Hello,

We want to sell a talking, remote-control toy robot for children of five and up under our own brand. It drives on two wheels and takes orders from sixteen keys on its chest or from our infrared handset (38 kHz, already designed). It speaks, and it records and replays a child's voice. Head and arms should take different poses and keep them, even with an arm held out level. It must also stand by itself when switched off.

We expect 100,000 a year at no more than 11 US dollars each ex works, without cells. A contract factory will build it with seasonal staff, so it should be hard to put together wrongly.

With its arms hanging, the robot must fit within 240 mm height, 190 mm width and 120 mm depth, and weigh no more than 600 g with cells. It runs on four AA cells (IEC LR6, up to 14.5 x 50.5 mm). The label will say 6 V and, for normal running, 6 W. Nobody should reach the cells without a tool. We want at least 0.2 m/s on fresh cells, on hard floors and short carpet. The handset must work from in front and from above, because children stand over the toy.

Children will force the wheels and drop the robot from a table. It has to pass EN 71-1, EN 62115 and ASTM F963. Our own test plan twists the head with 0.45 N m, pulls it upward with 70 N, pulls an arm outward at the shoulder with 70 N, pushes the side of the head with 70 N and presses a key with 50 N. Nothing may come off.

Please send us a proposal.

**Design reasoning**

### What the brief loads

At the 600 g limit the robot weighs 5.9 N. For carpet I allow a drag of a quarter of that, 1.5 N. On wheels of 28 mm radius this needs 1.5 × 28 / 2 = 21 mN m each. A speed of 0.2 m/s needs 68 rpm.

An arm of about 22 g, with its centre 40 mm from the shoulder hinge, needs 9 mN m to stay level. The hard cases are the abuse tests: 70 N on the side of the head works 30 mm above the neck, and a child can twist a wheel much harder than the motor does.

### Two wheels, but no balancing act

| Question | Taken | Weighed against it | Why that loses |
|---|---|---|---|
| Standing | Two skids 45 mm behind the axle | Balancing on the wheels | It falls over when switched off |
| Poses | Friction joints, set by hand | Motors in the arms | A drive motor measures 20 × 15 mm, the upper arm 13.4 × 10 mm; more motors and drivers also strain the 11 dollars |
| Cells | Lying crosswise, one above another, in the back | A flat layer in the waist | The gearbox blocks it from below, and from behind only the first cell can be reached |
| Drives | Nested, one before and one behind the axle | Both in line across the robot | Each is over 50 mm long; only 78 mm lies between the wheel wells |
| Reduction | Four stages, 97.2:1 | Three stages, 32.4:1 | 0.7 × 32.4 × 0.73 = 17 mN m, less than carpet needs |

The skids are moulded on the back shell, so they add no piece. Two nubs under the front, 0.5 mm off the floor, catch the robot when it brakes. The stacked cells raise the centre of mass, which I accept for an easy door.

### From motor to tyre

Each wheel has a size 130 motor that gives 0.7 mN m at 7,800 rpm. Stages of 10:30, 10:30, 10:30 and 10:36 bring that to 80 rpm and, at 65 % efficiency, 0.7 × 97.2 × 0.65 = 44 mN m. That is twice what carpet asks. The speed is 80 / 60 × 2π × 0.028 = 0.23 m/s.

A quick twist of 0.5 N m on a wheel would put 0.5 / 0.009 = 56 N on an output tooth only 2.8 mm wide. So the output gear drives the axle through eight V-shaped face teeth under a 19 N spring. With greased flanks of 35° at 3.65 mm mean radius they begin to slip at about 75 mN m. The climb presses the spring to 22 N, so the peak is 75 × 22 / 19 = 87 mN m, which limits the tooth load to 9.6 N.

The axle is 4 mm thick, stepped to 3 mm. The wheel's middle overhangs its bearing by 7.6 mm; half the weight bends the 3 mm end with 22 N mm, or 8 MPa. Greased plain bores in the case are enough, at under 0.5 MPa.

One idler gear serves four places, and both trains use the same pieces. Left and right arms are the same too. This is where the price shapes the layout most.

### Joints that stay where a child puts them

Shoulder swing, wrist and neck are pegs with an O-ring in a groove, trapped between two halves. The shoulder's hinge squeezes a flat-lying ring from 1.5 to 1.1 mm against the arm. I estimate 40 mN m there against the 9 needed. The elbow has a ring round its pin.

Pulled outward with 70 N, the shoulder's flange bears on π(8.6² − 7.2²) = 69 mm², or 1 MPa. The neck's flange bears on 134 mm², or 0.5 MPa. A lug stops the neck at 45° each way and saves the wires; it meets its stop with a lever of 5 to 11 mm, so the 0.45 N m test loads it with about 450 / 8 = 56 N.

The upper arm's tongue is 13 × 5.3 mm. A sideways 70 N at the elbow bends it most where it leaves the fork, 25.5 mm from the elbow: 70 × 25.5 × 6 / (13 × 5.3²) = 29 MPa. ABS yields at about 45 MPa, so the margin is 1.5. A tongue of 4 mm would see 51 MPa. The sharp step to the thicker arm, 1.3 mm beyond the fork, is not in this sum; it needs a radius, and its notch stress must be worked out.

### Sixteen keys that survive a thumb

Each key presses a silicone dome with a carbon pill. The pill touches the board after 1.0 mm. At 1.5 mm two feet on the key land on the board and spare the pill. At 50 N the feet see 50 / (2 × 1.54) = 16 MPa, or 32 MPa if the thumb is right over one of them; ABS yields at about 45. Ribs on the keys let them in one way only, and keep top-row keys out of the other rows.

### Hearing, speaking and wiring

The smoked visor passes infrared to a receiver between the eyes. A second receiver looks up through a 5 mm hole in the crown. The speaker faces thirteen holes in the back of the head; the microphone sits low in the front.

The main board lies in the front shell, so only the battery lead crosses to the back. Eight plugs of eight kinds join the leads to it. The right motor's has three poles, of which the middle one is empty. Seven wires pass through the hollow neck, with slack below it for turning.

### Materials and processes at 100,000 a year

| Pieces | Material | Process | What it asks of the shape |
|---|---|---|---|
| Shells, head, arms, hands, keys, door, slider, ear caps, wheels, gearbox, speaker clamp | ABS | Injection moulding | Walls mostly 1.5 to 2 mm, draft about 1°, rounded inside corners |
| Visor, eyes, light bar | PC | Injection moulding | Wider screw pilots in the visor, 2.0 mm |
| Key mat | Silicone | Pressed onto the pills | Open undersides |
| Tyres, wire grommet | TPE | Injection moulding | Must stretch off the core |
| Pinions, idlers, clutch dogs | Acetal | Injection moulding | Plain bores |
| First and output gears | PA6 | Injection moulding | Plain bores |
| Axles | Steel C10C | Cold heading, rolled knurl, nickel | A small collar |
| Clutch springs | Spring steel | Coiling | Closed ends |
| Battery contacts | Brass C260 | Progressive stamping, nickel | One thickness, 0.3 mm |
| Boards | FR4 | Etched and populated | Flat, screwed to bosses |

Every mesh except the one between two idlers pairs acetal with nylon. Motors, speaker, microphone, switch, rings, gear pins, plugs and screws are bought. Of 35 screws, 33 are the same 2.3 × 8 mm.

### Building into an open front shell

The front shell lies on its face as a tray. Light bar, microphone, keys, mat and boards go in first, then the closed gearbox, the arms and the head. Their leads are plugged in while everything is in sight. The back shell, with contacts and switch, lies beside it until the battery lead is plugged; eight screws close the body.

A rib 5.3 mm above the left axle lets the gearbox in one way only. The lid has no collar there; a gearbox turned round brings one of 7 mm radius, and stops 6.6 mm short. The motor leads are soldered on after the lid is closed, because the lid tells left from right.

For service, one screw opens the battery door, and a washer keeps that screw in the door. Ribs in the bay hold a reversed cell 0.6 mm off its contact.

### Check against the brief

- **Size:** met. About 215 mm high, 170 mm wide with the arms hanging, 103 mm deep, against 240, 190 and 120 mm.
- **Mass:** to be tested; I estimate 500 g with cells.
- **Speed:** to be tested; I calculate 0.23 m/s with the full 6 V at the motors, and the cells and the driver lose some of that.
- **Carpet:** torque is sufficient, 44 mN m against an assumed 21; grip and skid drag are to be tested.
- **6 V, 6 W:** met in normal running. Motors at 2 × 0.25 A and about 0.31 A for the rest make 4.9 W. Two stalled motors can raise this to 1.3 A, 7.8 W, until the controller stops them after a second.
- **Standing when off:** not shown yet. On wheels and skids the centre of mass may lie up to 45 mm behind the axle, on the nubs 22.5 mm before it; it must be worked out for the arms' extreme poses. If the arms' pose tips it forward, the nubs catch it after 0.5 mm.
- **Poses:** to be tested; the hinge has an estimated reserve of four. The swing, which carries an arm held level forward, and the elbow are still to be calculated.
- **Sixteen keys, voice, recording:** provided for; sound is to be tested.
- **Infrared from front and above:** to be tested.
- **Cells behind a tool:** met, one screw.
- **Cell size:** met. Four of 14.5 mm take 58 of the bay's 58.8 mm, and a length of 50.5 mm leaves the spring 2.6 mm.
- **Wrong assembly:** met for plugs, gearbox, keys and contacts; missed for the light bar, which also fits upside down, and for the key and eye boards, which fit back to front. Each needs a rib or a hole that breaks its symmetry. With plugs of one kind the two motor leads could be swapped, and without its rib the gearbox would also fit turned round. The link contacts in the battery bay do not all have their soldered springs on the same side, and only one of the end contacts has a spring. So each contact's tail stands 1.5 mm off the middle, to the side that puts it 3 mm beside the slot of its counterpart, at the price of two more stampings. A drive test on cells is still needed, because a motor lead or a spring can be soldered in the wrong place. A short plug may enter a longer socket of its series, and an end contact a link's slot, but then another plug or contact is left without a place. The keys go in one way only.
- **Head, arm and key loads, falls, standards:** to be tested.
- **11 dollars:** not costed; pieces, bought parts and labour must be priced before release. Shared pieces, hand-set joints, one main screw and timed moves without encoders serve it.

Weak spots, all still open:

- The neck has an estimated margin of only 1.2 against a lasting 70 N on an ear; I want 1.5, which is missed. Its flange and walls must be thickened until the sum gives that, which takes room from the wires.
- A sideways 70 N at the elbow brings the shoulder peg's root close to yield, so the same margin is missed there. The peg must be thicker at its root, worked out to 1.5; this asks for a larger ring and bore, and for room in the shoulder.
- The robot may hop when it reverses on a very grippy floor. The controller must start the motors more gently.
- Timed moves drift as the cells run down. Their times must follow the cells' voltage.
- The clutch slips later if its grease dries out. A lasting grease must be chosen, and the tooth load worked out for dry flanks.

The model below does not yet have the thicker neck, the thicker shoulder peg, the radius at the upper arm's step, or the ribs or holes that keep the light bar and the two boards from going in wrongly; all must be made before its release.

design.py (build123d, millimetres) builds the pieces and their assembly, and ends with product, the parts list, where each made piece names the folder of its shop programs. Its other words: bodies: what moves as one, the first standing still; joins: how the copies of a body hold; joints: a tree, each at 0 in the pose drawn; holds_by: the pair that keeps a setting, or hand, or load; stops: copies that meet at the end of a range; couples: gears, screws, belts and cables; rolls: how it runs on the floor; cables: drawn only; order: each copy with the way it comes from, and how far; show: about six seconds of the product at work; along: threaded on before the wire is fixed; bends: pressed aside as the other moves; yearly: how many are made in a year; spec: the ratings, loads, sizes and flows of such a product; drives: what moves each axis; tools: tool points with their payload. Part 1 of 4:

FILE: design.py
"""Robo a two-wheeled talking toy robot with sixteen chest keys, posable arms and infrared control."""
from functools import cache
from math import acos, cos, hypot, pi, radians, sin, tan

from build123d import *


FRONT, BACK = -1, 1  # the robot looks toward -y; its left hand is at +x
SIDES = (1, -1)
WALL, THIN_WALL = 2.0, 1.5
DRAFT, FINE_DRAFT = 1.0, 0.6  # of walls; of ribs, bosses and bores
CORNER_R, ROOT_R = 0.8, 0.5  # inside corners of the walls; of thin walls and at the roots of ribs
SHUT_OFF = 3.0  # the draft where a mould's steel shuts on steel
GATE_ROOM = 0.6  # kept free over a gate, for its vestige

# ---- Thread-forming screws and their bosses
SCREW_D, SCREW_LONG, SCREW_SHORT = 2.3, 8.0, 6.0
PILOT_D, CLEAR_D, BOSS_D = 1.8, 2.6, 5.0
VISOR_PILOT_D = 2.0  # wider in polycarbonate, which cracks under a lasting hoop strain
WELL_D, TUBE_D = 4.8, 7.0
SPIGOT, SEAT = 1.2, 3.0  # a boss enters its tube so far; the screw's head sits so far behind the seam

# ---- Pose
NECK_TURN = 23.0
ARM_POSE = {1: (49.5, 28.5, -73.0, -8.0), -1: (75.0, 7.5, 75.0, -5.0)}  # left, right: swing, lift, bend, twist

# ---- Body: torso and base in one, parted at SEAM
SEAM, FLOOR_Z, AXLE_Z = 8.0, 3.5, 28.0
NECK_Y, NECK_Z = 10.5, 147.0
# Torso rows: centre line (y, z), edge of the chest or back panel (x, y, z), flank corner (x, y, z).
CHEST = [
    ((-24, 28), (11, -23, 28), (17, -13, 28)),
    ((-25.5, 42), (15, -24.5, 42), (22, -15, 42)),
    ((-27, 58), (21, -25, 58), (28, -16, 58)),
    ((-28.5, 74), (24.5, -26, 74), (32, -17, 73)),
    ((-29, 90), (26.5, -26.5, 90), (35, -17, 88)),
    ((-29, 100), (27.5, -26.5, 100), (40.5, -12, 101)),
    ((-27.5, 112), (28, -25, 112), (39.5, -12, 113)),
    ((-25, 125), (27.5, -23, 125), (37, -11, 126)),
    ((-22.5, 134), (26, -21, 133), (35, -9, 136)),
    ((-17.5, 138.5), (22, -16, 138.5), (32, -6, 141.5)),
    ((-10.5, 143), (14, -8.5, 143), (22, -1, 144)),
    ((-5.5, NECK_Z), (7, -4.5, NECK_Z), (15, 1.5, NECK_Z)),
]
SPINE = [
    ((30, 28), (8, 29.5, 28), (17, 22, 28)),
    ((32, 42), (10, 31.5, 42), (20, 22, 42)),
    ((33.5, 58), (14, 32, 58), (26, 23, 58)),
    ((35.5, 74), (19, 33.5, 74), (30.5, 25.5, 74)),
    ((38, 88), (24, 36, 88), (34.5, 28.5, 88)),
    ((39.5, 100), (27, 37.5, 100), (40.5, 30, 99)),
    ((40.5, 112), (27, 38.5, 112), (39.5, 29, 112)),
    ((40, 125), (26, 37.5, 125), (37, 27, 125)),
    ((37.5, 133), (23, 35, 133), (35, 24, 135)),
    ((33.5, 139), (19, 31, 139), (31.5, 21, 141.5)),
    ((29.5, 143.5), (13, 27.5, 143.5), (22, 19, 144)),
    ((26.5, NECK_Z), (7, 25.5, NECK_Z), (15.5, 19, NECK_Z)),
]
FLANK = [(20, 28), (24, 42), (29.5, 58), (33.5, 71), (36, 83), (42.5, 96), (41, 110), (38.5, 126), (36.5, 138), (34.5, 143), (24, 145), (16, NECK_Z)]  # (x, z) on the seam
CREASES = (4, 5)  # the rows at which the flank breaks, under the shoulder
BELLY = [(30, 9, -26), (52, 16.5, -27.8), (62, 10, -28.9), (82, 10.5, -28.4)]  # raised plate: z, half width, y of its crown
DRUM_Y, DRUM_Z, DRUM_R = 1.0, 27.0, 36.0
CROWN_Y = 4.5  # where the flattened rear halves of drum, fender and well are highest
DRUM_X, WING_X, WING_Z = 39.0, 47.0, 47.0  # the wheel wells begin at DRUM_X; above WING_Z the drum runs on to WING_X
APRON_R, FENDER_R = 37.4, 38.6
APRON = [(-50, 19, 2), (-30, 19, 2), (-17, 19.5, 2.5), (-6, 26, 3), (8, 30, 2.5), (22, 29, 3), (36, 24, 4)]  # angle above the level, half width, ramp
FENDER = [(-50, 37, 3, 38.5), (-30, 38, 4.5, 41.8), (-8, 38.4, 5, 44.6), (12, 38.5, 5, 48), (29, 39, 4.7, 52.6), (39, 40.6, 3.9, 53.2), (53, 44.4, 2.4, 53.3), (70, 45.6, 1, 53.5), (86, 45.5, 0.7, 53.6), (106, 44.4, 0.7, 53.8)]  # angle, inner x, ramp, outer x
CHANNEL = [(34, 8.5), (40.6, 8.5), (41.6, 16), (43.5, 28), (45.5, 37), (51, 46), (51.5, 66), (47.3, 66), (47.3, 53), (41, 46), (34, 46)]  # the fender's hollow (x, z)
WELL_Y, WELL_Z, WELL_R = -0.5, 27.0, 33.0
SCOOP = [(-40, 28, 0.019), (2, 61, 0.005)]  # the saddle in front of the waist: y, z at the centre, rise per x squared
# Tail rows, from the floor up: centre line (y, z), two corners (x, y, z), seam (x, z).
TAIL = [
    ((49, 2), (29, 47, 2), (36.6, 42, 2), (37.4, 2)),
    ((53, 7.5), (30, 51, 7.5), (37.8, 45.5, 7.5), (38.4, 7.5)),
    ((53.5, 15), (28, 51.5, 15), (37.5, 43, 28), (38.2, 32)),
    ((48, 24), (23, 46, 25.5), (36, 33, 41), (37, 43)),
    ((47.5, 35), (21, 44.5, 37), (35, 25, 53), (35.5, 54)),
    ((29, 51), (16, 28, 52), (25, 19, 58), (25.5, 58.5)),
    ((20, 62), (8, 20, 62), (14, 17, 62), (15, 62)),
]
NUB_X, NUB_Y, NUB_GAP = 33.5, -23.5, 0.5
SKID_X, SKID_Y, SKID_R, SKID_W = 18.5, 45.0, 4.0, 2.4
CRADLE_X = 17.0  # the ribs that take the gearbox
BODY_SCREWS = [(23, 138), (36, 97), (30.5, 11.5), (49.5, 61)]  # (x, z), each on both sides
MIC_Z, MIC_SLOT, MIC_PITCH, MIC_BLIND = 22.5, (6.4, 1.5), 2.9, 4.2  # the open slot; the blind ones above and below it
MIC_D, MIC_H, MIC_Y, MIC_GRIP = 7.0, 3.0, -34.5, 0.3  # its rubber boot, and by how much the collar is smaller

# ---- Keys and light bar
KEY, KEY_PITCH, KEY_Z, KEY_PLAY, KEY_TRAVEL = 8.0, 11.2, 101.6, 0.25, 1.5
KEY_FACE, TOP_KEY_FACE, TOP_KEY_SLOPE = -30.5, -28.4, 11.0
KEY_SEAT, KEY_FLANGE, KEY_STEM = -22.6, 10.0, -20.2
KEY_WALL, KEY_CROSS = 1.0, 4.6  # of the cap and its cross; the cross where it stands out behind
KEY_FEET, KEY_FOOT_D = [(-4.05, -4.05), (4.05, 4.05)], 1.4  # they land on the board and spare the pill
KEY_RIB, TOP_KEY_RIB, KEY_RIB_SIZE = (2.3, 1), (0.0, -1), (1.2, 1.9)  # the rib that lets a key in one way only: x and side (up or down); width and length
KEY_PRELOAD, PILL_GAP, PILL_D, PILL_T = 0.2, 1.2, 3.0, 0.5  # the pill touches after 1.0 of travel, 0.5 before the feet land
DOME_R, DOME_FOOT, PILLAR_R, WEB_T, WEB_SLOPE = 4.0, 0.5, 1.7, 0.5, 34.0  # the long, shallow web buckles at about 1.1 N and falls to 0.65 N at contact
AIR_CHANNEL = (1.2, 0.3)  # under each column of domes, out to the mat's edges
KEY_PLACES = [((column - 1.5) * KEY_PITCH, KEY_Z + (1.5 - row) * KEY_PITCH) for row in range(4) for column in range(4)]
BAR_Z, BAR_LENGTH, BAR_H, BAR_POINT = 129.4, 47.4, 5.2, 4.4
BAR_CORNER, BEZEL_W, BEZEL_DEPTH = 1.2, 0.8, 0.5
BAR_SEAT = -19.0

# ---- Boards
BOARD_T = 1.6
KEY_BOARD_Y, MAT_T = -17.0, 1.0
KEY_BOARD = [(21, -29), (28, -14), (28, 17), (23.5, 18.5), (23.5, 31)]  # half outline about KEY_Z
KEY_BOARD_HOLES = [(s * x, z) for x, z in ((25, KEY_PITCH), (12, -26)) for s in SIDES]
MAIN_BOARD_Y, MAIN_BOARD_Z = -10.0, 95.5  # it lies in the front shell, behind the key board, with its sockets toward the open back
MAIN_BOARD = [(22.5, -30.5), (22.5, 20), (30.3, 24.5), (30.3, 31)]  # half outline
MAIN_BOARD_HOLES = [(s * x, z) for x, z in ((27, 27.8), (19, -27)) for s in SIDES]
EYE_BOARD_Y = -19.0
EYE_BOARD = [(7, -16), (28, -6), (28, 7), (8, 17)]  # half outline about EYE_Z
EYE_BOARD_HOLES = [(0, 13.5), (0, -12)]
WIRE_PITCH, KEY_WIRES, EYE_WIRES, CROWN_WIRES = 3.6, (25.2, -5.5), (0, -7), (0, 7)  # rows of solder holes, and the middle of each
SERIES = {  # of JST: pitch, length beyond the poles, depth, offset from the poles, height of the socket and of the plug in it, amperes
    "ZH": (1.5, 3.0, 3.5, -0.45, 4.5, 5.6, 1), "PH": (2.0, 3.9, 4.5, -0.55, 6.0, 8.0, 2), "EH": (2.5, 5.0, 3.8, -0.3, 6.0, 8.1, 3),
}
PLUGS = {
    "Supply": ("EH", 2), "Narrow": ("PH", 2), "Small": ("ZH", 2), "Slim": ("ZH", 3), "Sound": ("PH", 3), "Wide": ("PH", 5), "Row": ("PH", 6), "Column": ("PH", 4),
}
SOCKETS = {  # on the main board, seen from behind: x, y, turn, kind
    "battery": (11.7, -25.5, 0, "Supply"), "left motor": (3.9, -25.5, 0, "Narrow"), "right motor": (-3.9, -25.5, 0, "Slim"), "microphone": (-11.7, -25.5, 0, "Small"),
    "speaker": (8, 26.5, 0, "Sound"), "head": (-5, 26.5, 0, "Wide"), "rows": (-18.5, 0.6, 90, "Row"), "columns": (18.5, 0.6, 90, "Column"),
}
ANCHOR_X, ANCHOR_Y, ANCHOR_Z, ANCHOR_SLOT = 3.0, 9.0, 64.6, (1.3, 5.0)  # the slotted rib under the bay that takes a pull on the battery lead

# ---- Battery bay, door and switch
DOOR_X, DOOR_Z, DOOR_GAP, DOOR_T = 28.5, (67.8, 129.6), 0.2, 1.6
DOOR_SCREW_Z, LUG_W, LUG_TOP, LUG_Y, LUG_T = 133.6, 7.8, 139.0, 31.0, 2.2
LEDGE_FOOT = [(12, 66), (22.4, 77), (25.6, 84)]  # (y, z) of the land behind the door's ledge
KEEPER_D, KEEPER_T, KEEPER_ROOM = 3.8, 0.4, 0.6  # the washer that keeps the screw in the open door, and the depth of its recess
TAB_X, TAB_W = 9.0, 6.0
TAB = [(29.8, -1.7), (30.7, -1.7), (31.5, -0.2), (31.5, 0.3), (33, 0.3), (33.6, 2.8), (29.8, 2.8)]  # y, height above the door's foot
CELL_D, CELL_LENGTH = 14.3, 50.3  # IEC LR6 (AA)
CELL_Y, CELL_PITCH, BAY_Z = 18.0, 14.7, 98.7
CELL_Z = [BAY_Z + (k - 1.5) * CELL_PITCH for k in range(4)]
BAY_X, BAY_H, BAY_FLOOR = 27.3, 58.8, 9.0
STRIP_T, STRIP_R, PLATE_H, PLATE_EDGE, DIMPLE_D, DIMPLE_H = 0.3, 1.2, 13.8, 2.2, 4.0, 0.9  # contacts; a dimple meets a cell's pip, or centres the spring at its flat end
COIL_WIRE, COIL_D, COIL_FREE = 0.6, (9.0, 4.4), 7.0  # the conical spring, 6 N as fitted
PIP_X = BAY_X - STRIP_T - DIMPLE_H
COIL_FITTED = PIP_X + BAY_X - STRIP_T - CELL_LENGTH
STOP_PROUD, STOP_W, STOP_RAMP = 1.8, 4.0, (12.5, 16.5)  # ribs on the bay's ends: they stop a cell in a fall, and hold a reversed one 0.6 off the dimple
MARK_X, MARK = 19.0, (4.6, 1.0, 0.3)  # the plus and minus on the bay's floor: length, width, height
TAIL_W, TAIL_L, TAIL_PLAY, BARB_W, BARB_L, BARB_RISE, BARB_SLOT = 6.0, 13.0, 0.2, 2.4, 7.5, 5.5, 0.5
TAIL_HOLE, TAIL_HOLE_Y, SOLDER_Y = 1.6, -11.2, -4.5  # the die's pilot hole; where a wire is soldered across the tail, clear of the main board and its screw
TAIL_SHIFT = 1.5  # each tail stands so far off the middle of its plate, which then does not fit in its counterpart's place
SWITCH_Z, SWITCH_WINDOW, SWITCH_TRAVEL, KNOB, KNOB_TOP = 56.3, (12.0, 6.7), 5.0, 6.3, 35.5
SWITCH_Y, SWITCH_EARS, SWITCH_EAR_T, SLIDER_SEAT = 23.8, 28.0, 0.8, 29.8

# ---- Head: an egg, parted at NECK_Y
HEAD_Z, HEAD_X, HEAD_UP, HEAD_DOWN = 177.0, 46.5, 34.5, 27.5
HEAD_CHEEK = 0.07  # how much fuller than an ellipse the cheeks are
HEAD_LENGTH = {FRONT: (45.0, 2.2), BACK: (54.5, 1.95)}  # from the seam, and how full the profile is
CREST_H, CREST_FOOT, CREST_SLOPE, CREST_R = 3.3, 205.0, 0.55, 1.5
CREST = {FRONT: [(0, 27.4), (20, 24), (42, 13)], BACK: [(0, 27.6), (20, 24.5), (45, 13)]}  # distance from the seam, half width at CREST_FOOT
CREST_END = {FRONT: (-26.6, 46.0), BACK: (51.5, 32.0)}  # y of its end, and that end's radius
STRIP_X, STRIP_Z, STRIP_DEPTH = 33.0, 201.0, 0.6  # the sunk strip beside the crest
VISOR = [(0, 198), (11, 197), (21, 194.2), (30, 188.8), (36.4, 180), (36.7, 173), (32, 164.5), (22, 159.9), (10, 161.3), (0, 162.6)]  # half outline (x, z)
VISOR_SUNK, VISOR_BACK, VISOR_FLOOR = 0.3, 1.7, 3.2  # depths under the egg's skin
VISOR_LAND = 0.55  # blunts its edge behind the cheeks
BROW_RELIEF = (4.0, (197.2, 200.2), -25.0)  # the notch in the shell over the visor's gate: width, from z to z, y of its front
BAND_H, BAND_DEPTH = 5.2, 0.8
LIP_W, LIP_DEPTH = 1.6, 0.7  # the bevel of the shell under the visor
EYE_X, EYE_Z, EYE_R, PUPIL_R, EYE_BREAK, EYE_BREAK_ANGLE, EYE_GROOVE = 17.7, 179.4, 8.0, 5.6, 2.2, 20.0, (9.3, 10.2)
EAR_D, EAR_DISH, EAR_X = 20.4, 14.5, 48.0
EAR_FLANGE_D, EAR_FOOT, EAR_FLANGE_T = 22.8, 38.0, 1.2
EAR_BULKHEAD = (36.3, 37.75)  # the wall behind each cap's flange
WINDOW_Z = (-6.5, 9.0)  # about EYE_Z: the wall behind the visor is open from eye to eye, for the infrared receiver
CROWN_HOLE, CROWN_AT, CROWN_SLOPE = 5.0, (33.0, 211.0), 18.0  # the hole on top of the head: across, (y, z) and the skin's fall there
RECEIVER, RECEIVER_LENS, RECEIVER_SUNK = (5.0, 7.0, 2.8), (2.0, 2.5), 2.3  # a second receiver looks up through it: body, lens (radius, from the end), face under the skin
HEAD_SCREW = (31.0, 166.5)
SOUND_D, SOUND_RINGS = 1.7, [(0, 1), (5.4, 4), (10.2, 8)]  # radius, holes
SPEAKER_D, SPEAKER_Y, SPEAKER_H, CLAMP_X, CLAMP_T = 28.0, 53.0, 5.0, 19.5, 2.4
PAD, PAD_SQUEEZED = (12.0, 6.0, 2.0), 1.4  # foam between magnet and clamp
CLAMP_Y = SPEAKER_Y - SPEAKER_H - PAD_SQUEEZED
NECK_D, NECK_SWING = 31.0, 45.0
NECK_LAND = 12.3  # radius of the land under the collar
NECK_PAD = (24.0, 5.8, 7.0)  # thickens the shell round the collar: radius, height over the body in the middle and at that radius
GROMMET_H, GROMMET_SLIT, NECK_FLOOR, COLLAR_WALL = 3.0, (6.0, 1.7), 2.8, 2.6
NECK_RING, NECK_BORE, NECK_LUG = 21.0, 16.2, (3.0, 17.0, 11.2)  # O-ring, wire way, width of the stop lug's tip, its reach and its root

# ---- Friction joints: a peg with an O-ring in its groove and a flange behind the bore
CORD, SQUEEZED, GROOVE_W, BORE_L, FLANGE_T, PEG_PLAY = 1.5, 1.2, 2.0, 4.2, 1.6, 0.2
SHOULDER_RING, WRIST_RING, ELBOW_RING, HINGE_RING = 12.0, 8.0, 5.0, 5.5
NECK_LIP, PEG_WALL, GROOVE_R = 1.9, 1.5, 0.4  # the neck's flange above its journal; the wall at a hollow peg's end; the corners of a groove
SHOULDER_PEG, WRIST_PEG = (1.6, 2.8, 3.4), (1.0, 2.1, 2.4)  # the flange above the journal, its length with the cone that stretches the ring (by half at most), the core's radius
BORE_FLARE = 0.25  # a split bore opens so much at its edges, which then cannot pinch the ring
HINGE_SQUEEZED = 1.1  # the hinge's ring lies flat, and presses the tongue against the other cheek
HINGE_LAND = 0.1  # that cheek's boss stands so far into the slot and bears the tongue, so that the ring keeps its squeeze
NECK_BORE_L = BORE_L - 0.2  # shorter, since the draft under the neck's pad takes up the flange's end play

# ---- Arms
SHOULDER, SHOULDER_TILT = (40.2, SEAM, 123.5), 8.5
SEAT_R, HOOD_R, HOOD_OUT = 17.0, (15.5, 19.5), 1.8
HOOD_RAMP = [(HOOD_OUT + 0.5, 16), (-0.8, 10), (-9.5, -4)]  # (outward, up): the hood falls away round the seat
FORK_H, FORK_W, FORK_NOSE, HINGE_X = 14.0, 7.6, 7.2, 16.3  # half height, half width, nose radius, place of the pin
FORK_SLOT, FORK_SCREW, FORK_SEAT, FORK_DOWEL = 9.4, (5.6, -6.8), 2.7, (4.4, 7.0)
FORK_ROOT = 2.4  # the wall from which the peg grows
PIN_D, PIN_RIM_D, PIN_RIM_H, TONGUE_T, TONGUE_R = 5.5, 9.6, 0.5, 5.3, 6.5
UPPER_L, UPPER_W, UPPER_T, UPPER_TOP = 32.7, 13.4, 10.0, (-11.1, -8.5, -8.6)  # pin to elbow; the channel's section; its upper end inside, in the middle and outside
ELBOW_D, ELBOW_X, ELBOW_DISH, BARREL_X = 13.4, 13.8, 6.0, 6.8
ELBOW_SPLIT = -0.2  # where the lid's tube meets the forearm's pin, inside the barrel
FORE_L, FORE_W, FORE_T, FORE_KNEE, FORE_NECK, FORE_SCREW = 34.2, 23.6, 20.0, 13.5, 4.6, 22.5
LID_RIM, LID_T, LID_TONGUE, FORE_SPLIT = 1.0, 2.2, 12.8, -2.0
# The claw, in segments: half width, and the outline (outward, along the fingers).
CLAW = [
    (10.0, [(-9.5, 0.2), (7.5, 0.2), (11.5, 2.8), (13, 7.5), (12.5, 13.2), (5, 13.2), (4.2, 8.5), (0.5, 6.4), (-3.3, 7.2), (-5, 8.5), (-11, 8.5), (-11.2, 3.5)]),
    (9.2, [(5.2, 9), (12.2, 9), (12.1, 15.4), (5.2, 15.4)]),
    (8.3, [(5.6, 11), (11.6, 11), (11.4, 17.8), (4.6, 17.4)]),
    (7.4, [(5.9, 13.5), (11, 13.5), (10, 20), (6.5, 23.5), (2, 25), (-2.5, 24.5), (-2.5, 19.5), (2.5, 18.7)]),
    (8.4, [(-10.6, 6.5), (-5.3, 6.5), (-4.8, 12.2), (-10.6, 12.2)]),
    (6.3, [(-10.2, 10.5), (-5.4, 10.5), (-4.2, 14.6), (-5, 18), (-8.6, 18), (-10.2, 14.8)]),
]
FINGER_GAP = 0.8
PALM_PANEL, PALM_SUNK = [(7.6, 3), (9.6, 4), (11.2, 7.5), (10.9, 11.4), (7.6, 11.4)], 0.25
CLAW_DOWELS = [(8.6, 8.6), (-6.6, 4.3)]

# ---- Wheels
WHEEL_R, RIM_R, TREAD_X, HUB_X, HUB_D, HUB_DISH = AXLE_Z, 25.8, (41.5, 52.6), 57.0, 11.4, 6.0
SPOKES, SPOKE, SPOKE_DEPTH, TREAD_GROOVES = 6, [(5.5, 1.3), (19, 3.7), (24.4, 2.0)], 1.1, 32  # spoke: radius, half width
SPOKE_STEP = (10.5, 0.5)  # within this radius the spokes are so much shallower
TYRE_STRETCH = 0.55  # the tyre's bore is moulded so much a side under the rim
BEAD_H, BEAD_X = 0.6, 43.2  # the barb round the rim that keeps the tyre against the flange
WHEEL_TURN = {1: -12.0, -1: 0.0}

# ---- Gearbox: two trains, the left behind the axle and the right before it
MODULE, PRESSURE_ANGLE, SHIFT, BACKLASH = 0.5, 20.0, 0.3, 0.06
PINION_ADDENDUM, WHEEL_ADDENDUM = 0.9, 1.0
PINION_TEETH, GEAR_TEETH, OUTPUT_TEETH = 10, 30, 36
RATIO = (GEAR_TEETH / PINION_TEETH) ** 3 * OUTPUT_TEETH / PINION_TEETH
NEAR_Y = MODULE * (PINION_TEETH + OUTPUT_TEETH) / 2  # axle to the long pin
FAR_Y = NEAR_Y + MODULE * (PINION_TEETH + GEAR_TEETH) / 2  # axle to the motor and the short pin
CASE_TILT, CASE_X, CASE_Y, CASE_Z, CASE_CORNER = 12.0, 27.5, 30.7, 11.8, 4.5
CASE_EARS = [(s * (CASE_X + 3.7), s * y) for s in SIDES for y in (20, -12.5)]  # clear of the gear pins and the motors' shafts
CASE_BOSS_D, JOURNAL_D = 9.6, 6.0
CASE_COLLAR_R, CASE_RIB = 7.0, (5.3, 1.0)  # the collars inside the wheel wells' walls; the shell's rib that stops a turned gearbox by them: height above the axle, thickness
MOTOR_X, MOTOR_D, MOTOR_FLATS, MOTOR_L = 1.0, 20.0, 15.0, 25.0  # size 130 (FA-130 outline)
MOTOR_NOSE, MOTOR_TAIL, MOTOR_SHAFT, MOTOR_SHAFT_L, STUB_HOLE = (6.15, 1.7), (10.0, 2.3), 9.4, 38.0, 3.0  # its bosses (across, long); its shaft in front and in all; the case's hole for the rear end
PIN_GEAR_D, LONG_PIN, SHORT_PIN = 2.0, (-0.3, 30.0), (12.0, 14.0)  # ISO 2338: where each begins, and its length
PIN_FLOAT, PIN_STOP = 0.3, 1.2  # room at each end for a pin that is 0.5 too long; the wall behind it
FACE, PINION_FACE, GEAR_HUB_D = 2.5, 4.4, 4.0
PINION_L, FIRST_X, SECOND_X, THIRD_X, OUTPUT_X = 6.5, 3.7, 15.1, 18.4, 22.4
FIRST_HUB, GEAR_HUB, OUTPUT_FACE, OUTPUT_HUB = 1.8, 0.5, 2.8, 3.4
RATCHET_TEETH, RATCHET_R, RATCHET_H, DOG_T, DOG_END = 8, (2.6, 5.0), 0.8, 1.7, 41.0
RATCHET_RAMP = 16.0
DOG_X = OUTPUT_X + OUTPUT_FACE + RATCHET_H
AXLE_GRIP, GRIP_L = 0.05, 7.0  # the hubs' bores are so much smaller than the knurl, over that length
SHANK_D, AXLE_D, AXLE_X, COLLAR_X, COLLAR_D, COLLAR_T, KNURL_X = 4.0, 3.0, (1.0, 54.0), 3.7, 6.2, 1.0, (27.5, 53.0)
SPRING_WIRE, SPRING_D, SPRING_FREE, SPRING_COILS = 0.8, 6.0, 18.9, 7  # 19 N as fitted
SPRING_FITTED = OUTPUT_X - OUTPUT_HUB - COLLAR_X - COLLAR_T


# ---------------------------------------------------------------- shapes that many pieces use
def lean(length, draft=FINE_DRAFT):
    """How far a drafted face moves over that length."""
    return abs(length) * tan(radians(draft))


def block(x0, x1, y0, y1, z0, z1):
    return Solid.make_box(abs(x1 - x0), abs(y1 - y0), abs(z1 - z0), Plane((min(x0, x1), min(y0, y1), min(z0, z1))))


def cone(start, end, d0, d1=None):
    """A round body from one point to another; a cylinder if it has one diameter."""
    way = Vector(end) - Vector(start)
    plane = Plane(start, z_dir=way)
    return Solid.make_cylinder(d0 / 2, way.length, plane) if d1 in (None, d0) else Solid.make_cone(d0 / 2, d1 / 2, way.length, plane)


def spot(axis, u, v, w):
    """The point at w along an axis; u and v are the other two coordinates, in the order x, y, z."""
    return Vector({"x": (w, u, v), "y": (u, w, v), "z": (u, v, w)}[axis])


def post(axis, at, w0, w1, d, draft=FINE_DRAFT):
    """A drafted boss or hole along an axis: d across at w0, and wider toward w1 (narrower with a negative draft)."""
    return cone(spot(axis, *at, w0), spot(axis, *at, w1), d, d + 2 * lean(w1 - w0, draft))


def outline(points):
    return Wire.make_polygon([Vector(p) for p in points])


def grown(points, by):
    """A polygon with each side moved outward."""
    turn = 1 if sum(a[0] * b[1] - a[1] * b[0] for a, b in zip(points, [*points[1:], points[0]])) > 0 else -1
    out = []
    for before, p, after in zip([points[-1], *points], points, [*points[1:], points[0]]):
        m, n = (Vector(b[1] - a[1], a[0] - b[0]).normalized() * turn for a, b in ((before, p), (p, after)))
        move = (m + n) * (by / (1 + m.dot(n)))
        out.append((p[0] + move.X, p[1] + move.Y))
    return out


def flat(axis, points, w, r=0.0):
    """A polygon across an axis, its corners rounded."""
    face = Face(outline([spot(axis, u, v, w) for u, v in points]))
    return face.fillet_2d(r, face.vertices()) if r else face


def prism(axis, points, w0, w1, draft=FINE_DRAFT, r=0.0):
    """A drafted rib or pocket along an axis: the polygon at w0, wider toward w1 (narrower with a negative draft)."""
    if not draft:
        return Solid.extrude(flat(axis, points, w0, r), spot(axis, 0, 0, w1 - w0))
    return Solid.make_loft([flat(axis, points, w0, r).outer_wire(), flat(axis, grown(points, lean(w1 - w0, draft)), w1, r).outer_wire()], True)


def span(u0, u1, v0, v1):
    return [(u0, v0), (u1, v0), (u1, v1), (u0, v1)]


def rect(u, v, w, h):
    return span(u - w / 2, u + w / 2, v - h / 2, v + h / 2)


def symmetric(half):
    return [*half, *((-u, v) for u, v in half[::-1])]


def lofted(*sections, ruled=True):
    return Solid.make_loft([outline(s) for s in sections], ruled)


def turned(axis, profile, at=(0, 0)):
    """A solid of revolution from (radius, height) points; a third number rounds that corner."""
    corners = [(spot(axis, at[0], at[1] + r, w), rounding) for r, w, *rounding in profile]
    section = Face(outline([p for p, _ in corners]))
    for p, rounding in corners:
        if rounding:
            section = section.fillet_2d(rounding[0], section.vertices().sort_by_distance(p)[:1])
    return Solid.revolve(section, 360, Axis(spot(axis, *at, 0), spot(axis, 0, 0, 1)))


def both(*shapes):
    """The shapes and their mirror images on the robot's other side."""
    return [*shapes, *(s.mirror(Plane.YZ) for s in shapes)]


def common(a, b):
    return Compound(a.intersect(b).solids())


def less(a, *others):
    return Compound(a.cut(*others).solids())


def inside_corners(part, where=lambda p: True):
    """The edges at which two faces meet in a sharp inside corner; where picks them by their middles."""
    normals, found = {}, []
    for face in part.faces():
        for edge in (e for e in face.edges() if where(e @ 0.5)):
            normal = face.normal_at(edge @ 0.5)
            if edge in normals and normal.get_angle(normals[edge]) > 30 and normals[edge].cross(normal).dot(edge % 0.5) > 0:
                found.append(edge)
            normals[edge] = normal
    return found


def beyond(side, seam, past=0.0):
    """All that lies on the other side of a seam across y."""
    return block(-200, 200, seam - side * past, seam - side * 200, -100, 300)


def pilot(axis, at, mouth, way, depth, d=PILOT_D):
    """The cored hole for a thread-forming screw, with its lead-in."""
    return turned(axis, [(0, mouth - way), (d / 2 + 0.3, mouth - way), (d / 2 + 0.3, mouth), (d / 2, mouth + way * 0.4), (d / 2 - lean(depth), mouth + way * depth), (0, mouth + way * depth)], at)


def screw_well(axis, at, seam, way, length, seat=SEAT):
    """Socket for the other half's boss, hole for the screw and well for its head."""
    steps = [(0, -1), (BOSS_D / 2 + 0.15, -1), (BOSS_D / 2 + 0.1, SPIGOT), (CLEAR_D / 2, SPIGOT), (CLEAR_D / 2, seat), (WELL_D / 2, seat), (WELL_D / 2 + lean(length - seat), length), (0, length)]
    return turned(axis, [(r, seam + way * w) for r, w in steps], at)


def bore_r(ring):
    """Radius of the bore that squeezes an O-ring on its peg."""
    return ring / 2 + SQUEEZED


def peg_profile(ring, lip, start):
    """(radius, depth) along a friction peg: journal, ring groove, journal, face of the flange."""
    r, land, end = bore_r(ring) - PEG_PLAY, (BORE_L - GROOVE_W) / 2, BORE_L + PEG_PLAY
    return [(r, -start), (r, land), (ring / 2, land), (ring / 2, land + GROOVE_W), (r, land + GROOVE_W), (r, end), (r + lip, end)]


def peg_end(sizes):
    return BORE_L + PEG_PLAY + sizes[1]


def arm_peg(axis, way, ring, sizes, start):
    """The peg of a shoulder or wrist; its ring is pushed on over the cone behind the flange."""
    profile, end = peg_profile(ring, sizes[0], start), peg_end(sizes)
    (rim, face), corners = profile[-1], [(r, w, GROOVE_R) if r == ring / 2 else (r, w) for r, w in profile]
    corners += [(rim, face + 1, GROOVE_R), (ring / 2 - 0.1, end - 0.1), (0, end), (0, -start)]
    return turned(axis, [(r, way * w, *rounding) for r, w, *rounding in corners])


def peg_core(axis, way, sizes, start, grow=0.0):
    r, end = sizes[2] + grow, peg_end(sizes) - PEG_WALL + grow
    return turned(axis, [(0, -way * start), (r, -way * start), (r, way * end, 0.8), (0, way * end)])


def flared(ring):
    """The mouth of a split bore: (across, depth from the split) on both sides of it."""
    r = bore_r(ring)
    return symmetric([(r - 0.75, -3), (r + BORE_FLARE, 0), (r - 0.75, 3)])


def blend(rows, steps):
    """Rows in between, on curves that pass through the given ones and never overshoot them. steps: how many in each gap."""
    rates = [[(v - u) / n for u, v in zip(a, b)] for a, b, n in zip(rows, rows[1:], steps)]
    slopes = [rates[0], *([2 * p * q / (p + q) if p * q > 0 else 0 for p, q in zip(a, b)] for a, b in zip(rates, rates[1:])), rates[-1]]
    out = []
    for k, n in enumerate(steps):
        for t in (i / n for i in range(n)):
            out.append([(1 + 2 * t) * (1 - t) ** 2 * a + t * (1 - t) ** 2 * n * p + t * t * (3 - 2 * t) * b + t * t * (t - 1) * n * q for a, b, p, q in zip(rows[k], rows[k + 1], slopes[k], slopes[k + 1])])
    return [*out, list(rows[-1])]


def sculpted(halves, inset, side, creases):
    """A solid through U-shaped ribs, from the bottom up, smooth between the ribs named as creases. A rib is given by the guide points of its +x half, from the seam to the centre line."""
    net = [[*half, *(Vector(-p.X, p.Y, p.Z) for p in half[-2::-1])] for half in halves]
    last, count, ribs = len(net) - 1, len(net[0]), []

    def heading(line, k):
        return sum(((line[i + 1] - line[i]).normalized() for i in (max(k - 1, 0), min(k, len(line) - 2))), Vector())

    for k, rib in enumerate(net):
        moved = []
        for i, p in enumerate(rib):
            along, up = heading(rib, i), heading([r[i] for r in net], k)
            q = p - along.cross(up).normalized() * (side * inset * 4 / along.length / up.length)
            moved.append(Vector(q.X, p.Y if i in (0, count - 1) else q.Y, p.Z - inset if k == last else q.Z if k else p.Z))
        ribs.append(Wire([Edge.make_bspline(moved, [0, 0, 0, *range(count - 2), *[count - 3] * 3], 3), Edge.make_line(moved[-1], moved[0])]))
    strips = [face for a, b in zip((0, *creases), (*creases, last)) for face in Shell.make_loft(ribs[a : b + 1], b - a == 1).faces()]
    return Solid(Shell([*strips, Face(ribs[0]), Face(ribs[-1])])).fix()


# ---------------------------------------------------------------- body
SHOULDER_AT = Location(SHOULDER, (0, -SHOULDER_TILT, 0))
CASE_AT = Location((0, 0, AXLE_Z), (CASE_TILT, 0, 0))


@cache
def torso(side, inset=0.0):
    """Chest or back, from inside the drum up to the neck."""
    table = list(zip(CHEST if side == FRONT else SPINE, FLANK))
    steps, (low, high) = (4, 4, 4, 4, 4, 4, 4, 3, 3, 3, 3), CREASES
    flanks = [(*b, *f) for (_, _, b), f in table]
    flanks = blend(flanks[: low + 1], steps[:low])[:-1] + blend(flanks[low : high + 1], steps[low:high])[:-1] + blend(flanks[high:], steps[high:])
    crisp = 1.5 if side == FRONT else 5.0  # how far the panel's edge is rounded
    halves = []
    for (y, z, ax, ay, az), (bx, by, bz, fx, fz) in zip(blend([(*c, *a) for (c, a, _), _ in table], steps), flanks):
        a, b, seam = Vector(ax, ay, az), Vector(bx, by, bz), Vector(fx, SEAM - 2 * side, fz)
        flank = Vector(fx + (bx - fx) * 0.2, (seam.Y + by) / 2, fz + (bz - fz) * 0.12)
        crown = Vector(ax / 2, y + (ay - y) / 6, z + (az - z) / 6)
        edge = [a + (b - a).normalized() * min(crisp, (b - a).length / 3), a, a + (crown - a).normalized() * min(crisp, ax / 4)]
        halves.append([seam, flank, b + (flank - b) * 0.35, b, b + (a - b) * 0.3, *edge, crown, Vector(0, y - (ay - y) / 12, z - (az - z) / 12)])
    return sculpted(halves, inset, side, (sum(steps[:low]), sum(steps[:high])))


def tail(inset):
    """The stepped skirt behind the drum."""
    halves = []
    for (y, z), a, b, (x, top) in TAIL:
        a, b, seam = Vector(a), Vector(b), Vector(x, SEAM - 2, top)
        halves.append([seam, b + (seam - b) * 0.4, b, a, Vector(a.X / 2, y, z), Vector(0, y, z)])
    return sculpted(halves, inset, BACK, range(1, len(TAIL) - 1))


def barrel(side, y, z, r, x0, x1):
    """A cylinder along the axle; in front it runs on with draft to the seam."""
    if side == BACK:
        oval = Wire([Edge.make_ellipse(r + 0.35, y + r - CROWN_Y, Plane((x0, CROWN_Y, z), x_dir=(0, 0, -1), z_dir=(1, 0, 0)))])
        return Solid.extrude(Face(oval), (x1 - x0, 0, 0))
    ends = [Vector(x0, y - r * sin(radians(DRAFT)), z + s * r * cos(radians(DRAFT))) for s in SIDES]
    run = SEAM + 2 - ends[0].Y
    rim = [p + Vector(0, run, s * lean(run, DRAFT)) for p, s in zip(ends, SIDES)]
    edges = [Edge.make_three_point_arc(ends[0], (x0, y - r, z), ends[1]), *(Edge.make_line(*pq) for pq in ((ends[1], rim[1]), (rim[1], rim[0]), (rim[0], ends[0])))]
    return Solid.extrude(Face(Wire(edges)), (x1 - x0, 0, 0))


def between(side, x, draft):
    """The room between two upright planes that stand x from the middle at the seam."""
    return prism("z", symmetric([(x - lean(5, draft), SEAM - 5 * side), (x + lean(60, draft), SEAM + 60 * side)]), -20, 80, 0)


def on_drum(side, angle, x, r):
    y = DRUM_Y if side == FRONT else CROWN_Y
    return Vector(x, y + side * (r + DRUM_Y - y) * cos(radians(angle)), DRUM_Z + r * sin(radians(angle)))


def fender(side):
    """The flared guard over the left wheel."""
    low, high, sections = WELL_R - 3, FENDER_R + 1, []
    for angle, x0, ramp, x1 in blend(FENDER, (3,) * (len(FENDER) - 1)):
        slope = ramp / (FENDER_R - DRUM_R)
        corners = ((x0 - 3.4 * slope, FENDER_R - 3.4), (x0 + slope, high), (max(x1, x0 + slope + 1) - 0.4, high), (x1 + 0.4 * (FENDER_R - low), low), (x0 - 3.4 * slope, low))
        sections.append([on_drum(side, angle, x, r) for x, r in corners])
    return common(lofted(*sections, ruled=False), barrel(side, DRUM_Y, DRUM_Z, FENDER_R, 20, 70))


def wheel_well(side):
    """The left wheel's room, with the hollow of its fender."""
    channel = common(barrel(side, DRUM_Y, DRUM_Z, FENDER_R - WALL - 0.3, 30, 60), prism("y", CHANNEL, SEAM - 3 * side, SEAM + 50 * side, -FINE_DRAFT))
    arch = barrel(side, WELL_Y, WELL_Z, WELL_R, 31, 70)
    if side == FRONT:  # the mould shuts along the arch's edge, so its crown falls away from the seam
        crown = [(SEAM + run, WELL_Z + WELL_R + 0.1 + run * tan(radians(SHUT_OFF))) for run in (-25, 5)]
        arch = less(arch, prism("x", [*crown, (SEAM + 5, 70), (SEAM - 25, 70)], 30, 71, 0)).solid()
    return less(arch.fuse(channel), between(side, DRUM_X, FINE_DRAFT))


def apron():
    """The raised panel in the middle of the drum's front."""
    sections = []
    for angle, x, ramp in blend(APRON, (3,) * (len(APRON) - 1)):
        slope = ramp / (APRON_R - DRUM_R)
        edge = symmetric([(x + 2.2 * slope, APRON_R - 2.2), (x - 0.5 * slope, APRON_R + 0.5)])
        sections.append([on_drum(FRONT, angle, u, r) for u, r in edge])
    return common(lofted(*sections, ruled=False), barrel(FRONT, DRUM_Y, DRUM_Z, APRON_R, -45, 45))


def scoop(inset):
    sections = []
    for y, z, rise in SCOOP:
        low, edge = z - 1.4 * inset, 44
        top = low + rise * edge**2
        sections.append(Wire([Edge.make_bezier((-edge, y, top), (0, y, 2 * low - top), (edge, y, top)), *Wire.make_polygon([(edge, y, top), (edge, y, 90), (-edge, y, 90), (-edge, y, top)], close=False).edges()]))
    return Solid.make_loft(sections, True)


def belly():
    sections = []
    for z, x, y in BELLY:
        edge = y + x * x / 330
        corners = [(x, edge, z), (x + 3.5, edge + 4.2, z), (-x - 3.5, edge + 4.2, z), (-x, edge, z)]
        sections.append(Wire([Edge.make_three_point_arc(corners[3], (0, y, z), corners[0]), *Wire.make_polygon(corners, close=False).edges()]))
    return Solid.make_loft(sections, True)


def shoulder_pad():
    """The left arm's round seat and the hood over it."""
    inner, outer = HOOD_R
    seat = turned("x", [(0, 0), (SEAT_R, 0), (SEAT_R + 2.5, -2.5), (SEAT_R + 2.4, -6), (0, -6)])
    hood = turned("x", [(inner, HOOD_OUT), (outer, HOOD_OUT), (outer + 0.8, -9), (inner - 0.4, -9)])
    ramp = [*HOOD_RAMP, (HOOD_RAMP[-1][0], outer + 2), (HOOD_RAMP[0][0], outer + 2)]
    fall = lofted(*([(x, y, z + lean(y, 2)) for x, z in ramp] for y in (-outer - 2, 0, outer + 2)))
    return SHOULDER_AT * seat.fuse(common(hood, fall))


@cache
def body_room(side, inset=WALL):
    """The room inside half the body, that far under the skin."""
    with BuildPart() as room:
        add(common(barrel(side, DRUM_Y, DRUM_Z, DRUM_R - inset, -45, 45), between(side, DRUM_X - 0.75 * inset, -FINE_DRAFT)))
        if inset == WALL:
            fillet(room.edges().filter_by(lambda e: abs((e @ 0.5).X) > 1 and side * ((e @ 0.5).Y - SEAM) > 0), CORNER_R)
        if side == FRONT:
            add(scoop(inset), mode=Mode.SUBTRACT)
        else:
            add(tail(inset))
        add(torso(side, inset))
        floor = FLOOR_Z + 0.85 * inset
        add([beyond(side, SEAM, 1), prism("x", [(SEAM - 5 * side, floor), (SEAM + 60 * side, floor + lean(65)), (SEAM + 60 * side, -20), (SEAM - 5 * side, -20)], -70, 70, 0)], mode=Mode.SUBTRACT)
    return room.part


@cache
def body_form(side):
    """Half the body's outside, as one solid."""
    with BuildPart() as form:
        add(barrel(side, DRUM_Y, DRUM_Z, DRUM_R, -DRUM_X - 0.8, DRUM_X + 0.8))
        add(common(barrel(side, DRUM_Y, DRUM_Z, DRUM_R, -WING_X, WING_X), block(-60, 60, -50, 50, WING_Z, 70)))
        if side == FRONT:
            add(apron())
            add(scoop(0), mode=Mode.SUBTRACT)
        else:
            add(tail(0))
        add(torso(side))
        add(both(fender(side), shoulder_pad()))
        if side == FRONT:
            add(belly())
        add(both(wheel_well(side)), mode=Mode.SUBTRACT)
        top = prism("x", [(SEAM, NECK_Z - 0.01), (SEAM + 30 * side, NECK_Z - lean(30)), (SEAM + 30 * side, NECK_Z + 2), (SEAM, NECK_Z + 2)], -30, 30, 0)
        add([beyond(side, SEAM), block(-70, 70, -60, 60, -30, FLOOR_Z), top], mode=Mode.SUBTRACT)
    return form.part


def inside(side, *features):
    """Bosses and ribs, ended in the middle of the body's wall."""
    return [common(feature, body_room(side, WALL / 2)) for feature in features]


def bearing_pads(side):
    """Flat faces inside the neck and the shoulders, behind which the pegs' flanges run."""
    far = SEAM + 30 * side
    neck = prism("y", span(-15.5, 15.5, NECK_Z - NECK_BORE_L, NECK_Z + 2), SEAM, far)
    shoulder = SHOULDER_AT * prism("y", span(-BORE_L, 2, -10.2, 10.2), 0, 26 * side)
    return inside(side, neck, *both(shoulder))

def bearing_bores(side):
    """The bores for the neck and the two shoulders."""
    neck = [cone((0, NECK_Y, NECK_Z - BORE_L - 0.5), (0, NECK_Y, NECK_Z + 1), 2 * bore_r(NECK_RING))]
    if side == BACK:
        neck.append(prism("y", span(-bore_r(NECK_RING), bore_r(NECK_RING), NECK_Z - BORE_L - 0.5, NECK_Z + 1), NECK_Y, SEAM - 1))
    shoulder = cone((-BORE_L - 0.5, 0, 0), (1, 0, 0), 2 * bore_r(SHOULDER_RING)).fuse(prism("x", [(y, z) for z, y in flared(SHOULDER_RING)], -BORE_L - 0.5, 1, 0))
    return [*neck, *both(SHOULDER_AT * shoulder)]


def case_profile(inset=0.0):
    """The gearbox across the axle, (y, z)."""
    half = [(CASE_Y - CASE_CORNER, -CASE_Z), (CASE_Y - 0.1, CASE_CORNER - CASE_Z), (CASE_Y, 0), (CASE_Y - 0.1, CASE_Z - CASE_CORNER), (CASE_Y - CASE_CORNER, CASE_Z)]
    return grown(symmetric(half), -inset)


def case_cradles(side):
    """Two ribs that take the end of the gearbox."""
    rib = prism("y", rect(CRADLE_X, 30, 1.2, 56), 23.5 * side, 55 * side)
    return inside(side, *both(less(rib, CASE_AT * prism("x", case_profile(-0.15), 10, 25, 0))))


def base_corners(shell, side):
    """Where walls and ribs stand on the floor, and where the back's deep cradles stand on the tail."""
    on_floor = lambda p: 1 < p.Z - FLOOR_Z < WALL + 0.5 and abs(p.X) < DRUM_X - 1
    return inside_corners(shell, lambda p: on_floor(p) or side == BACK and abs(abs(p.X) - CRADLE_X) < 1 and p.Z < DRUM_Z + 32)


def tie(at, to, y0, y1, thick=1.1):
    """A web from a boss to the nearest wall."""
    across = Vector(to[1] - at[1], at[0] - to[0]).normalized() * (thick / 2)
    return prism("y", [(p[0] + s * across.X, p[1] + s * across.Y) for p, s in ((at, 1), (to, 1), (to, -1), (at, -1))], y0, y1)


def seam_bosses(side):
    """Bosses in front and tubes behind for the eight screws that close the body."""
    start, d, far = (SEAM + SPIGOT, BOSS_D, -45) if side == FRONT else (SEAM, TUBE_D, 55)
    (a, b, c, guard), shapes = BODY_SCREWS, []
    for at, to in ((a, (a[0], 150)), (b, (48, b[1])), (c, (c[0], 0))):
        tip = post("y", at, start, SEAM + side, d)
        shapes += [tip, *inside(side, post("y", at, start, far, d).fuse(tie(at, to, SEAM + 0.5 * side, far)))][side == BACK :]
    shapes.append(common(post("y", guard, start, SEAM + 30 * side, d), barrel(side, DRUM_Y, DRUM_Z, FENDER_R - 1, 40, 60)))
    return both(*shapes)


def bar_zone(grow, y0, y1, draft=FINE_DRAFT):
    """The light bar's pointed outline, drawn out along y."""
    half = [(BAR_LENGTH / 2 - BAR_POINT, BAR_Z - BAR_H / 2), (BAR_LENGTH / 2, BAR_Z), (BAR_LENGTH / 2 - BAR_POINT, BAR_Z + BAR_H / 2)]
    return prism("y", grown(symmetric(half), grow), y0, y1, draft, BAR_CORNER + grow)


def mic_slot(z, length, y0, y1):
    return prism("y", rect(0, z, length, MIC_SLOT[1]), y0, y1, 2, MIC_SLOT[1] / 2 - 0.05)


def key_rib(x, z, rib, play, y0, y1, draft):
    """The rib on a key's side; with play, its slot in the guide block."""
    u, side = rib
    return prism("y", grown(span(x + u - KEY_RIB_SIZE[0] / 2, x + u + KEY_RIB_SIZE[0] / 2, z + side * (KEY / 2 - 0.3), z + side * (KEY_FLANGE / 2 - 0.05)), play), y0, y1, draft)


def make_body_front():
    field = 3 * KEY_PITCH + KEY_FLANGE
    with BuildPart() as shell:
        add(body_form(FRONT))
        add(body_room(FRONT), mode=Mode.SUBTRACT)
        add([*bearing_pads(FRONT), *case_cradles(FRONT)])
        add(seam_bosses(FRONT))
        fillet(base_corners(shell.part, FRONT), ROOT_R)
        # Guide block for the keys, seat for the light bar, ribs that clamp the mat, bosses for the key board and the main board
        add(inside(FRONT, prism("y", rect(0, KEY_Z, field + 0.6, field + 0.6), KEY_SEAT, -32), bar_zone(1.3, BAR_SEAT, -30)))
        add(inside(FRONT, *(prism("y", rect(0, KEY_Z + s * (field / 2 + 0.9), 14, 1.1), KEY_BOARD_Y - MAT_T, -32) for s in SIDES)))
        add(inside(FRONT, *(post("y", (x, KEY_Z + z), KEY_BOARD_Y, -33, BOSS_D) for x, z in KEY_BOARD_HOLES)))
        add(inside(FRONT, *(post("y", (x, MAIN_BOARD_Z + z), MAIN_BOARD_Y, -33, BOSS_D - 0.4) for x, z in MAIN_BOARD_HOLES)))
        # Collar for the microphone, and the two stops of the neck
        add(inside(FRONT, post("y", (0, MIC_Z), MIC_Y + MIC_H - 0.3, -36, MIC_D + 2.4)))
        add(inside(FRONT, *both(neck_stop())))
        # The rib over the left axle that lets the gearbox in one way only
        add(inside(FRONT, prism("y", span(DRUM_X - 3.1, DRUM_X + 1, AXLE_Z + CASE_RIB[0], AXLE_Z + sum(CASE_RIB)), 2, -45)))
        for s in SIDES:
            add(turned("z", [(0, NUB_GAP), (4.1, NUB_GAP, 2.8), (4.6, FLOOR_Z + 0.5), (0, FLOOR_Z + 0.5)], (s * NUB_X, NUB_Y + 1)))
        add([prism("y", rect(x, z, KEY + 2 * KEY_PLAY, KEY + 2 * KEY_PLAY), -33, KEY_SEAT + 0.5, FINE_DRAFT, 1.0) for x, z in KEY_PLACES], mode=Mode.SUBTRACT)
        add(prism("y", rect(0, KEY_Z, field + 0.6, field + 0.6), KEY_SEAT, KEY_SEAT + 2), mode=Mode.SUBTRACT)
        add([key_rib(x, z, TOP_KEY_RIB if n < 4 else KEY_RIB, KEY_PLAY, KEY_SEAT - KEY_RIB_SIZE[1] - 0.2, KEY_SEAT + 0.5, FINE_DRAFT) for n, (x, z) in enumerate(KEY_PLACES)], mode=Mode.SUBTRACT)
        add([bar_zone(0.05, -28, BAR_SEAT + 0.5), less(bar_zone(BEZEL_W, -19.5, -28, DRAFT), torso(FRONT, BEZEL_DEPTH))], mode=Mode.SUBTRACT)
        add([mic_slot(MIC_Z, MIC_SLOT[0], MIC_Y + 0.2, -38), post("y", (0, MIC_Z), MIC_Y, -30, MIC_D - MIC_GRIP)], mode=Mode.SUBTRACT)
        add([less(mic_slot(MIC_Z + s * MIC_PITCH, MIC_BLIND, -34, -38), barrel(FRONT, DRUM_Y, DRUM_Z, APRON_R - 0.5, -9, 9)) for s in SIDES], mode=Mode.SUBTRACT)
        add(bearing_bores(FRONT), mode=Mode.SUBTRACT)
        add(both(axle_notch(0.1)), mode=Mode.SUBTRACT)
        add([pilot("y", (s * x, z), SEAM + SPIGOT, -1, 7.5) for x, z in BODY_SCREWS for s in SIDES], mode=Mode.SUBTRACT)
        add([pilot("y", (x, KEY_Z + z), KEY_BOARD_Y, -1, 7) for x, z in KEY_BOARD_HOLES], mode=Mode.SUBTRACT)
        add([pilot("y", (x, MAIN_BOARD_Z + z), MAIN_BOARD_Y, -1, 9) for x, z in MAIN_BOARD_HOLES], mode=Mode.SUBTRACT)
    return shell.part


def neck_stop():
    """A rib on whose side the flank of the neck's lug lands flat, on its turn to the left."""
    a, (width, reach, _) = radians(NECK_SWING), NECK_LUG
    x = reach * sin(a) + width / 2 * cos(a) + 0.08
    return prism("y", span(x, x + 2.2, NECK_Z - BORE_L - FLANGE_T - 0.2, NECK_Z), NECK_Y - 5, -22)


def axle_notch(play):
    """The way of the gearbox's boss into the wall of the left wheel well."""
    r = CASE_BOSS_D / 2 + play
    way = prism("x", [(0, AXLE_Z - r), (SEAM + 1, AXLE_Z - r - 0.2), (SEAM + 1, AXLE_Z + r + 0.2), (0, AXLE_Z + r)], DRUM_X - 3, DRUM_X + 1, 0)
    return way.fuse(cone((DRUM_X - 3, 0, AXLE_Z), (DRUM_X + 1, 0, AXLE_Z), 2 * r))


def bay(grow=0.0):
    """The battery bay; grown, its walls."""
    return prism("y", rect(0, BAY_Z, 2 * (BAY_X + grow), BAY_H + 2 * grow), BAY_FLOOR - grow, 45)


def door_outline(grow=0.0):
    return grown(span(-DOOR_X, DOOR_X, *DOOR_Z), grow)


def door_ledge():
    """The ledge on which the door lies; it ends in a land where the flanks run close to the bay."""
    (y, _), top = LEDGE_FOOT[-1], DOOR_Z[1] + 3
    behind = prism("x", [*LEDGE_FOOT, (y, top), (50, top), (50, LEDGE_FOOT[0][1])], -40, 40, 0)
    return less(common(prism("y", door_outline(1.3), 12, 45), behind), torso(BACK, DOOR_T + 1.6))


def lug_recess(grow=0.0):
    return prism("y", grown(span(-LUG_W / 2, LUG_W / 2, DOOR_Z[1] - 3, NECK_Z - 3), DOOR_GAP + grow), LUG_Y - grow, 45)


def tab_notches():
    return both(prism("y", span(TAB_X - TAB_W / 2 - 0.3, TAB_X + TAB_W / 2 + 0.3, DOOR_Z[0] - 0.3, DOOR_Z[0] + 3), 29.5, 40))


CONTACTS = [(1, (CELL_Z[0] + CELL_Z[1]) / 2, 2), (-1, (CELL_Z[1] + CELL_Z[2]) / 2, 2), (1, (CELL_Z[2] + CELL_Z[3]) / 2, 2), (-1, CELL_Z[0], 1), (-1, CELL_Z[3], 1)]  # end of the bay, z, cells
TAIL_Z = [z + TAIL_SHIFT * (1 if z > CELL_Z[0] else -1) for _, z, _ in CONTACTS]  # only the minus contact's tail stands low
CELLS = list(zip(CELL_Z, SIDES * 2))  # z, and the end of the bay at which the plus lies


def cell_stops():
    """Ribs between the contacts, with a ramp that leads the cell in; the contacts' edges slide behind low lips at their feet."""
    wall, face, (top, end), shapes = BAY_X + 0.6, BAY_X - STOP_PROUD, STOP_RAMP, []
    for s, z in sorted({(s, round(z + e * n * CELL_PITCH / 2, 2)) for s, z, n in CONTACTS for e in SIDES}):
        section = lambda x0, x1, half: span(s * x0, s * x1, max(z - half, BAY_Z - BAY_H / 2 - 0.5), min(z + half, BAY_Z + BAY_H / 2 + 0.5))
        levels = ((-0.5, face - lean(top), lean(top)), (top, face, 0), (end, BAY_X + 0.1, -0.1))
        rib = lofted(*([(x, BAY_FLOOR + h, v) for x, v in section(x0, wall, STOP_W / 2 - 0.1 + more)] for h, x0, more in levels))
        shapes += [common(rib, torso(BACK, DOOR_T + 0.6)), prism("y", section(face - 0.2, BAY_X - 0.9, STOP_W / 2 + 1.2), BAY_FLOOR + 4, BAY_FLOOR - 0.5)]
    return shapes


def polarity_marks():
    length, width, high = MARK
    bars = [rect(x, z, w, h) for z, s in CELLS for x, w, h in ((MARK_X, length, width), (-MARK_X, length, width), (s * MARK_X, width, length))]
    return [prism("y", bar, BAY_FLOOR + high, BAY_FLOOR - 0.5, 0) for bar in bars]


def contact_slots():
    return [block(s * (BAY_X - STRIP_T - TAIL_PLAY), s * (BAY_X + 0.02), BAY_FLOOR - 2, BAY_FLOOR + 0.5, z - TAIL_W / 2 - 0.15, z + TAIL_W / 2 + 0.15) for (s, _, _), z in zip(CONTACTS, TAIL_Z)]


def lead_anchor():
    width, depth = ANCHOR_SLOT
    rib = prism("y", span(ANCHOR_X - 0.6, ANCHOR_X + 0.6, ANCHOR_Z - 2.2, DOOR_Z[0] + 0.5), ANCHOR_Y, 45)
    return less(rib, prism("y", rect(ANCHOR_X, ANCHOR_Z, 4, width), ANCHOR_Y + depth, ANCHOR_Y - 1))


def skid():
    """A round, crowned runner under the tail, which rides over a carpet's pile both ways."""
    half = [(0, SKID_W / 2), (SKID_R, SKID_W / 2 - 0.3, 0.7)]
    disc = turned("x", [(r, SKID_X + s * w, *rounding) for s in SIDES for r, w, *rounding in half[::s]], (SKID_Y, SKID_R))
    return common(disc, block(0, 40, 0, 60, -1, FLOOR_Z + 0.3))
